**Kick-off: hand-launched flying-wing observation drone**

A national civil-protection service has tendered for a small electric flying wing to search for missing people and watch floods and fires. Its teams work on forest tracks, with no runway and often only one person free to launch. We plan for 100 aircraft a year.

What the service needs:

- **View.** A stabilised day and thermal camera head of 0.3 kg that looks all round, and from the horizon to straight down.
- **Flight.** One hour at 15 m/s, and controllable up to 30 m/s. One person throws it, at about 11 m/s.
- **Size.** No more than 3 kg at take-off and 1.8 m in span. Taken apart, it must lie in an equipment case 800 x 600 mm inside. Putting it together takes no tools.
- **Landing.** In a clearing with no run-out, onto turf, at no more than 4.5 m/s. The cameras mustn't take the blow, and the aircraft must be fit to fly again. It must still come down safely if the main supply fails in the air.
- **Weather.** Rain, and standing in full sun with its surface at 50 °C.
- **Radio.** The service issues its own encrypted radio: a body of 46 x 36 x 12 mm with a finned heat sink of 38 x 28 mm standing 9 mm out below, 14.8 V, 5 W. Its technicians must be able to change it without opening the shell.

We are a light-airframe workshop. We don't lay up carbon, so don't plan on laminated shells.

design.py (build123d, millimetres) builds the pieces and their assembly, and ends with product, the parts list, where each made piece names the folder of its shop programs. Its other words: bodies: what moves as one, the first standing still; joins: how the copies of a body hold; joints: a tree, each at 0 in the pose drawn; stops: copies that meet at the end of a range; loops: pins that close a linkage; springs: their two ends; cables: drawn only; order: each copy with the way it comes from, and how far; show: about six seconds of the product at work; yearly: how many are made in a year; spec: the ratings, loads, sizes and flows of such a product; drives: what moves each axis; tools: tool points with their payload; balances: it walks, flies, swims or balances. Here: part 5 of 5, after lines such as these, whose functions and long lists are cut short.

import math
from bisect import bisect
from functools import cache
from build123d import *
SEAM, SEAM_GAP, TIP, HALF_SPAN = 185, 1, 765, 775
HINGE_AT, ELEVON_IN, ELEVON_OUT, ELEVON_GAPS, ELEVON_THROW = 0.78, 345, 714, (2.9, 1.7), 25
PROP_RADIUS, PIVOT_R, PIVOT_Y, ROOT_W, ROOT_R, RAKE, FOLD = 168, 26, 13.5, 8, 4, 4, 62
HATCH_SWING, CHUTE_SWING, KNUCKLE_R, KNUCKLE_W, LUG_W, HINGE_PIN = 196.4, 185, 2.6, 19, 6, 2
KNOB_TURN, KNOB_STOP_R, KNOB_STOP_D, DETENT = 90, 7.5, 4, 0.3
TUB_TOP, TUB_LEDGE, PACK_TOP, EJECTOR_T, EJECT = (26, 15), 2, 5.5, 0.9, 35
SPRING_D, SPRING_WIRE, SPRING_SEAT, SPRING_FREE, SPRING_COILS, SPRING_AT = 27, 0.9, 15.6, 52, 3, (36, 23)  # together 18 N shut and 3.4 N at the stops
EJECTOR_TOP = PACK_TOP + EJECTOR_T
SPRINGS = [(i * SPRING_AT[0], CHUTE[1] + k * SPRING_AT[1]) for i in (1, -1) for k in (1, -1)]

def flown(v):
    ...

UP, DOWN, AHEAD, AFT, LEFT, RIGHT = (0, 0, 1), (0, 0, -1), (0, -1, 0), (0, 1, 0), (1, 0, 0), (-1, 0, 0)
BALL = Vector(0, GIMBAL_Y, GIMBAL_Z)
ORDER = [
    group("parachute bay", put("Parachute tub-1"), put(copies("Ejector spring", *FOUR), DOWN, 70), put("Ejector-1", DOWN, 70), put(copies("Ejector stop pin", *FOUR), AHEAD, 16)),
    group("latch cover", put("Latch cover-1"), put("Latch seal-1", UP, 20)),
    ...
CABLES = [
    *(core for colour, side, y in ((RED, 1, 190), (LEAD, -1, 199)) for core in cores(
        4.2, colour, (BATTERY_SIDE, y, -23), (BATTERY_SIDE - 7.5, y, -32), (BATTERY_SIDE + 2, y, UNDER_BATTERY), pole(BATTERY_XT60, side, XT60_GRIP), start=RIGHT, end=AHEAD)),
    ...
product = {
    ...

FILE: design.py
    "stops": [{"joint": "left fold", "at": 0, "between": ["Blade-1", "Yoke-1"]}, {"joint": "right fold", "at": 0, "between": ["Blade-2", "Yoke-1"]},
              {"joint": "ejector", "at": EJECT, "between": ["Ejector-1", "Ejector stop pin-1"]},
              {"joint": "parachute lid", "at": CHUTE_SWING, "between": ["Parachute lid-1", "Lower body skin-1"]},
              {"joint": "hatch lid", "at": HATCH_SWING, "between": ["Hatch lid-1", "Lower body skin-1"]},
              *({"joint": "hatch knob", "at": at, "between": ["Hatch cam-1", "Hatch lid-1"]} for at in (0, KNOB_TURN))],
    "springs": [{"copy": f"Ejector spring-{n}", "from": ["ejector", flown((x, y, EJECTOR_TOP))], "to": ["airframe", flown((x, y, SPRING_SEAT))]} for n, (x, y) in enumerate(SPRINGS, 1)],
    "drives": [{"joint": "propeller", "by": ["Motor stator-1", "Motor rotor-1"], "rated": 0.44, "peak": 0.6, "speed": 45600, "brake": False},
               {"joint": "left servo", "by": ["Servo-1", "Servo output-1"], "rated": 0.2, "peak": 0.5, "speed": 500, "brake": False},
               {"joint": "right servo", "by": ["Servo-2", "Servo output-2"], "rated": 0.2, "peak": 0.5, "speed": 500, "brake": False},
               {"joint": "latch", "by": ["Servo-3", "Servo output-3"], "rated": 0.2, "peak": 0.5, "speed": 400, "brake": False},
               {"joint": "pan", "by": ["Gimbal stator-1", "Gimbal rotor-1"], "rated": 0.025, "peak": 0.05, "speed": 120, "brake": False},
               {"joint": "tilt", "by": ["Gimbal stator-2", "Gimbal rotor-2"], "rated": 0.025, "peak": 0.05, "speed": 120, "brake": False}],
    "tools": [{"on": "Gimbal deck-1", "at": flown(BALL), "payload_kg": 0.3}],  # the gimbal is itself this payload
    "balances": True,  # it flies, and lands on its back under the parachute
    # Rails. Battery, 14.8 V, 35 A peak: XT60, 6 mm2 leads, shunt on the power board. Each rail after it has a fuse of its own.
    #   Drives, 14.8 V behind two power transistors: XT60, 60 A controller, three phases to the propeller motor (32 A and 7600 rpm at full throttle on a full pack);
    #     gimbal board 0.8 A, whose two bridges drive pan and tilt and which feeds both encoders (3.3 V) and both cameras (5 V).
    #   Radio, 14.8 V, 0.4 A.
    #   Avionics, 5 V, 2 A from a converter: autopilot, satellite receiver and, behind a resettable fuse, airspeed sensor and compass in the right wing.
    #   Servos, 6 V, 3 A from a second converter: each elevon servo through a third transistor, a fuse of its own and its root plug.
    #   Reserve, from 6 V through a fuse and a diode, held up by a supercapacitor that a second diode keeps from running back: latch servo and watchdog.
    # The autopilot's four pulse outputs pass through the power board to controller, servos and watchdog. The watchdog repeats the latch pulse, measures
    #   the battery, the drives' rail, each wing's 6 V and the supercapacitor, and reports them on a line of its own, by which it also learns of the launch.
    # In flight it opens the latch from the reserve if the latch pulse, the battery or either wing's 6 V fails. Before any opening it shorts the throttle
    #   line, so that the controller brakes the propeller, and two seconds later it switches off the drives' transistors.
    # The arming switch works the three transistors: off, propeller, gimbal and elevons have no power. Its lamp shows that the drives' rail is live.
    #   From launch to release the watchdog bridges it, so that a broken contact doesn't end the flight.
    # Tilt motor, tilt encoder and cameras are reached through the slip ring. No axis has a brake.
    # Leads to units that come out (motor, tray, covers, gimbal) have a plug and a service loop, and the probe's hoses 40 mm of slack, drawn taut
    "cables": CABLES,
    "order": ORDER,
    "show": [{"move": {"propeller": 1440, "left servo": ELEVON_THROW, "right servo": ELEVON_THROW, "tilt": 45}, "seconds": 1.5, "steady": True},
             {"move": {"propeller": 2880, "left servo": -ELEVON_THROW, "right servo": ELEVON_THROW, "pan": 120, "tilt": 90}, "seconds": 1.5, "steady": True},
             {"move": {"propeller": 4410, "left servo": 0, "right servo": 0, "pan": 0, "tilt": 0}, "seconds": 1.5, "steady": True},
             {"move": {"left fold": FOLD, "right fold": FOLD, "latch": 90}, "seconds": 0.6},
             {"move": {"parachute lid": CHUTE_SWING}, "seconds": 0.5},
             {"move": {"ejector": EJECT, "parachute": 25}, "seconds": 0.5}],
    "spec": {"size": [2 * HALF_SPAN, 820, None], "grams": 2400, "volts": 14.8, "watts": 80, "run_hours": 1,  # in cruise
             "loads": [*({"on": anchor, "newtons": share, "way": DOWN} for anchor, share in (("Front anchor-1", 60), ("Front anchor-2", 60), ("Rear anchor-1", 40))),  # the canopy opens
                       {"on": "Crown frame-1", "newtons": 950, "way": DOWN},  # it lands on its back, and the crown pad gives
                       {"joint": "left elevon", "newton_metres": 0.13}]},  # full throw at 30 m/s
}
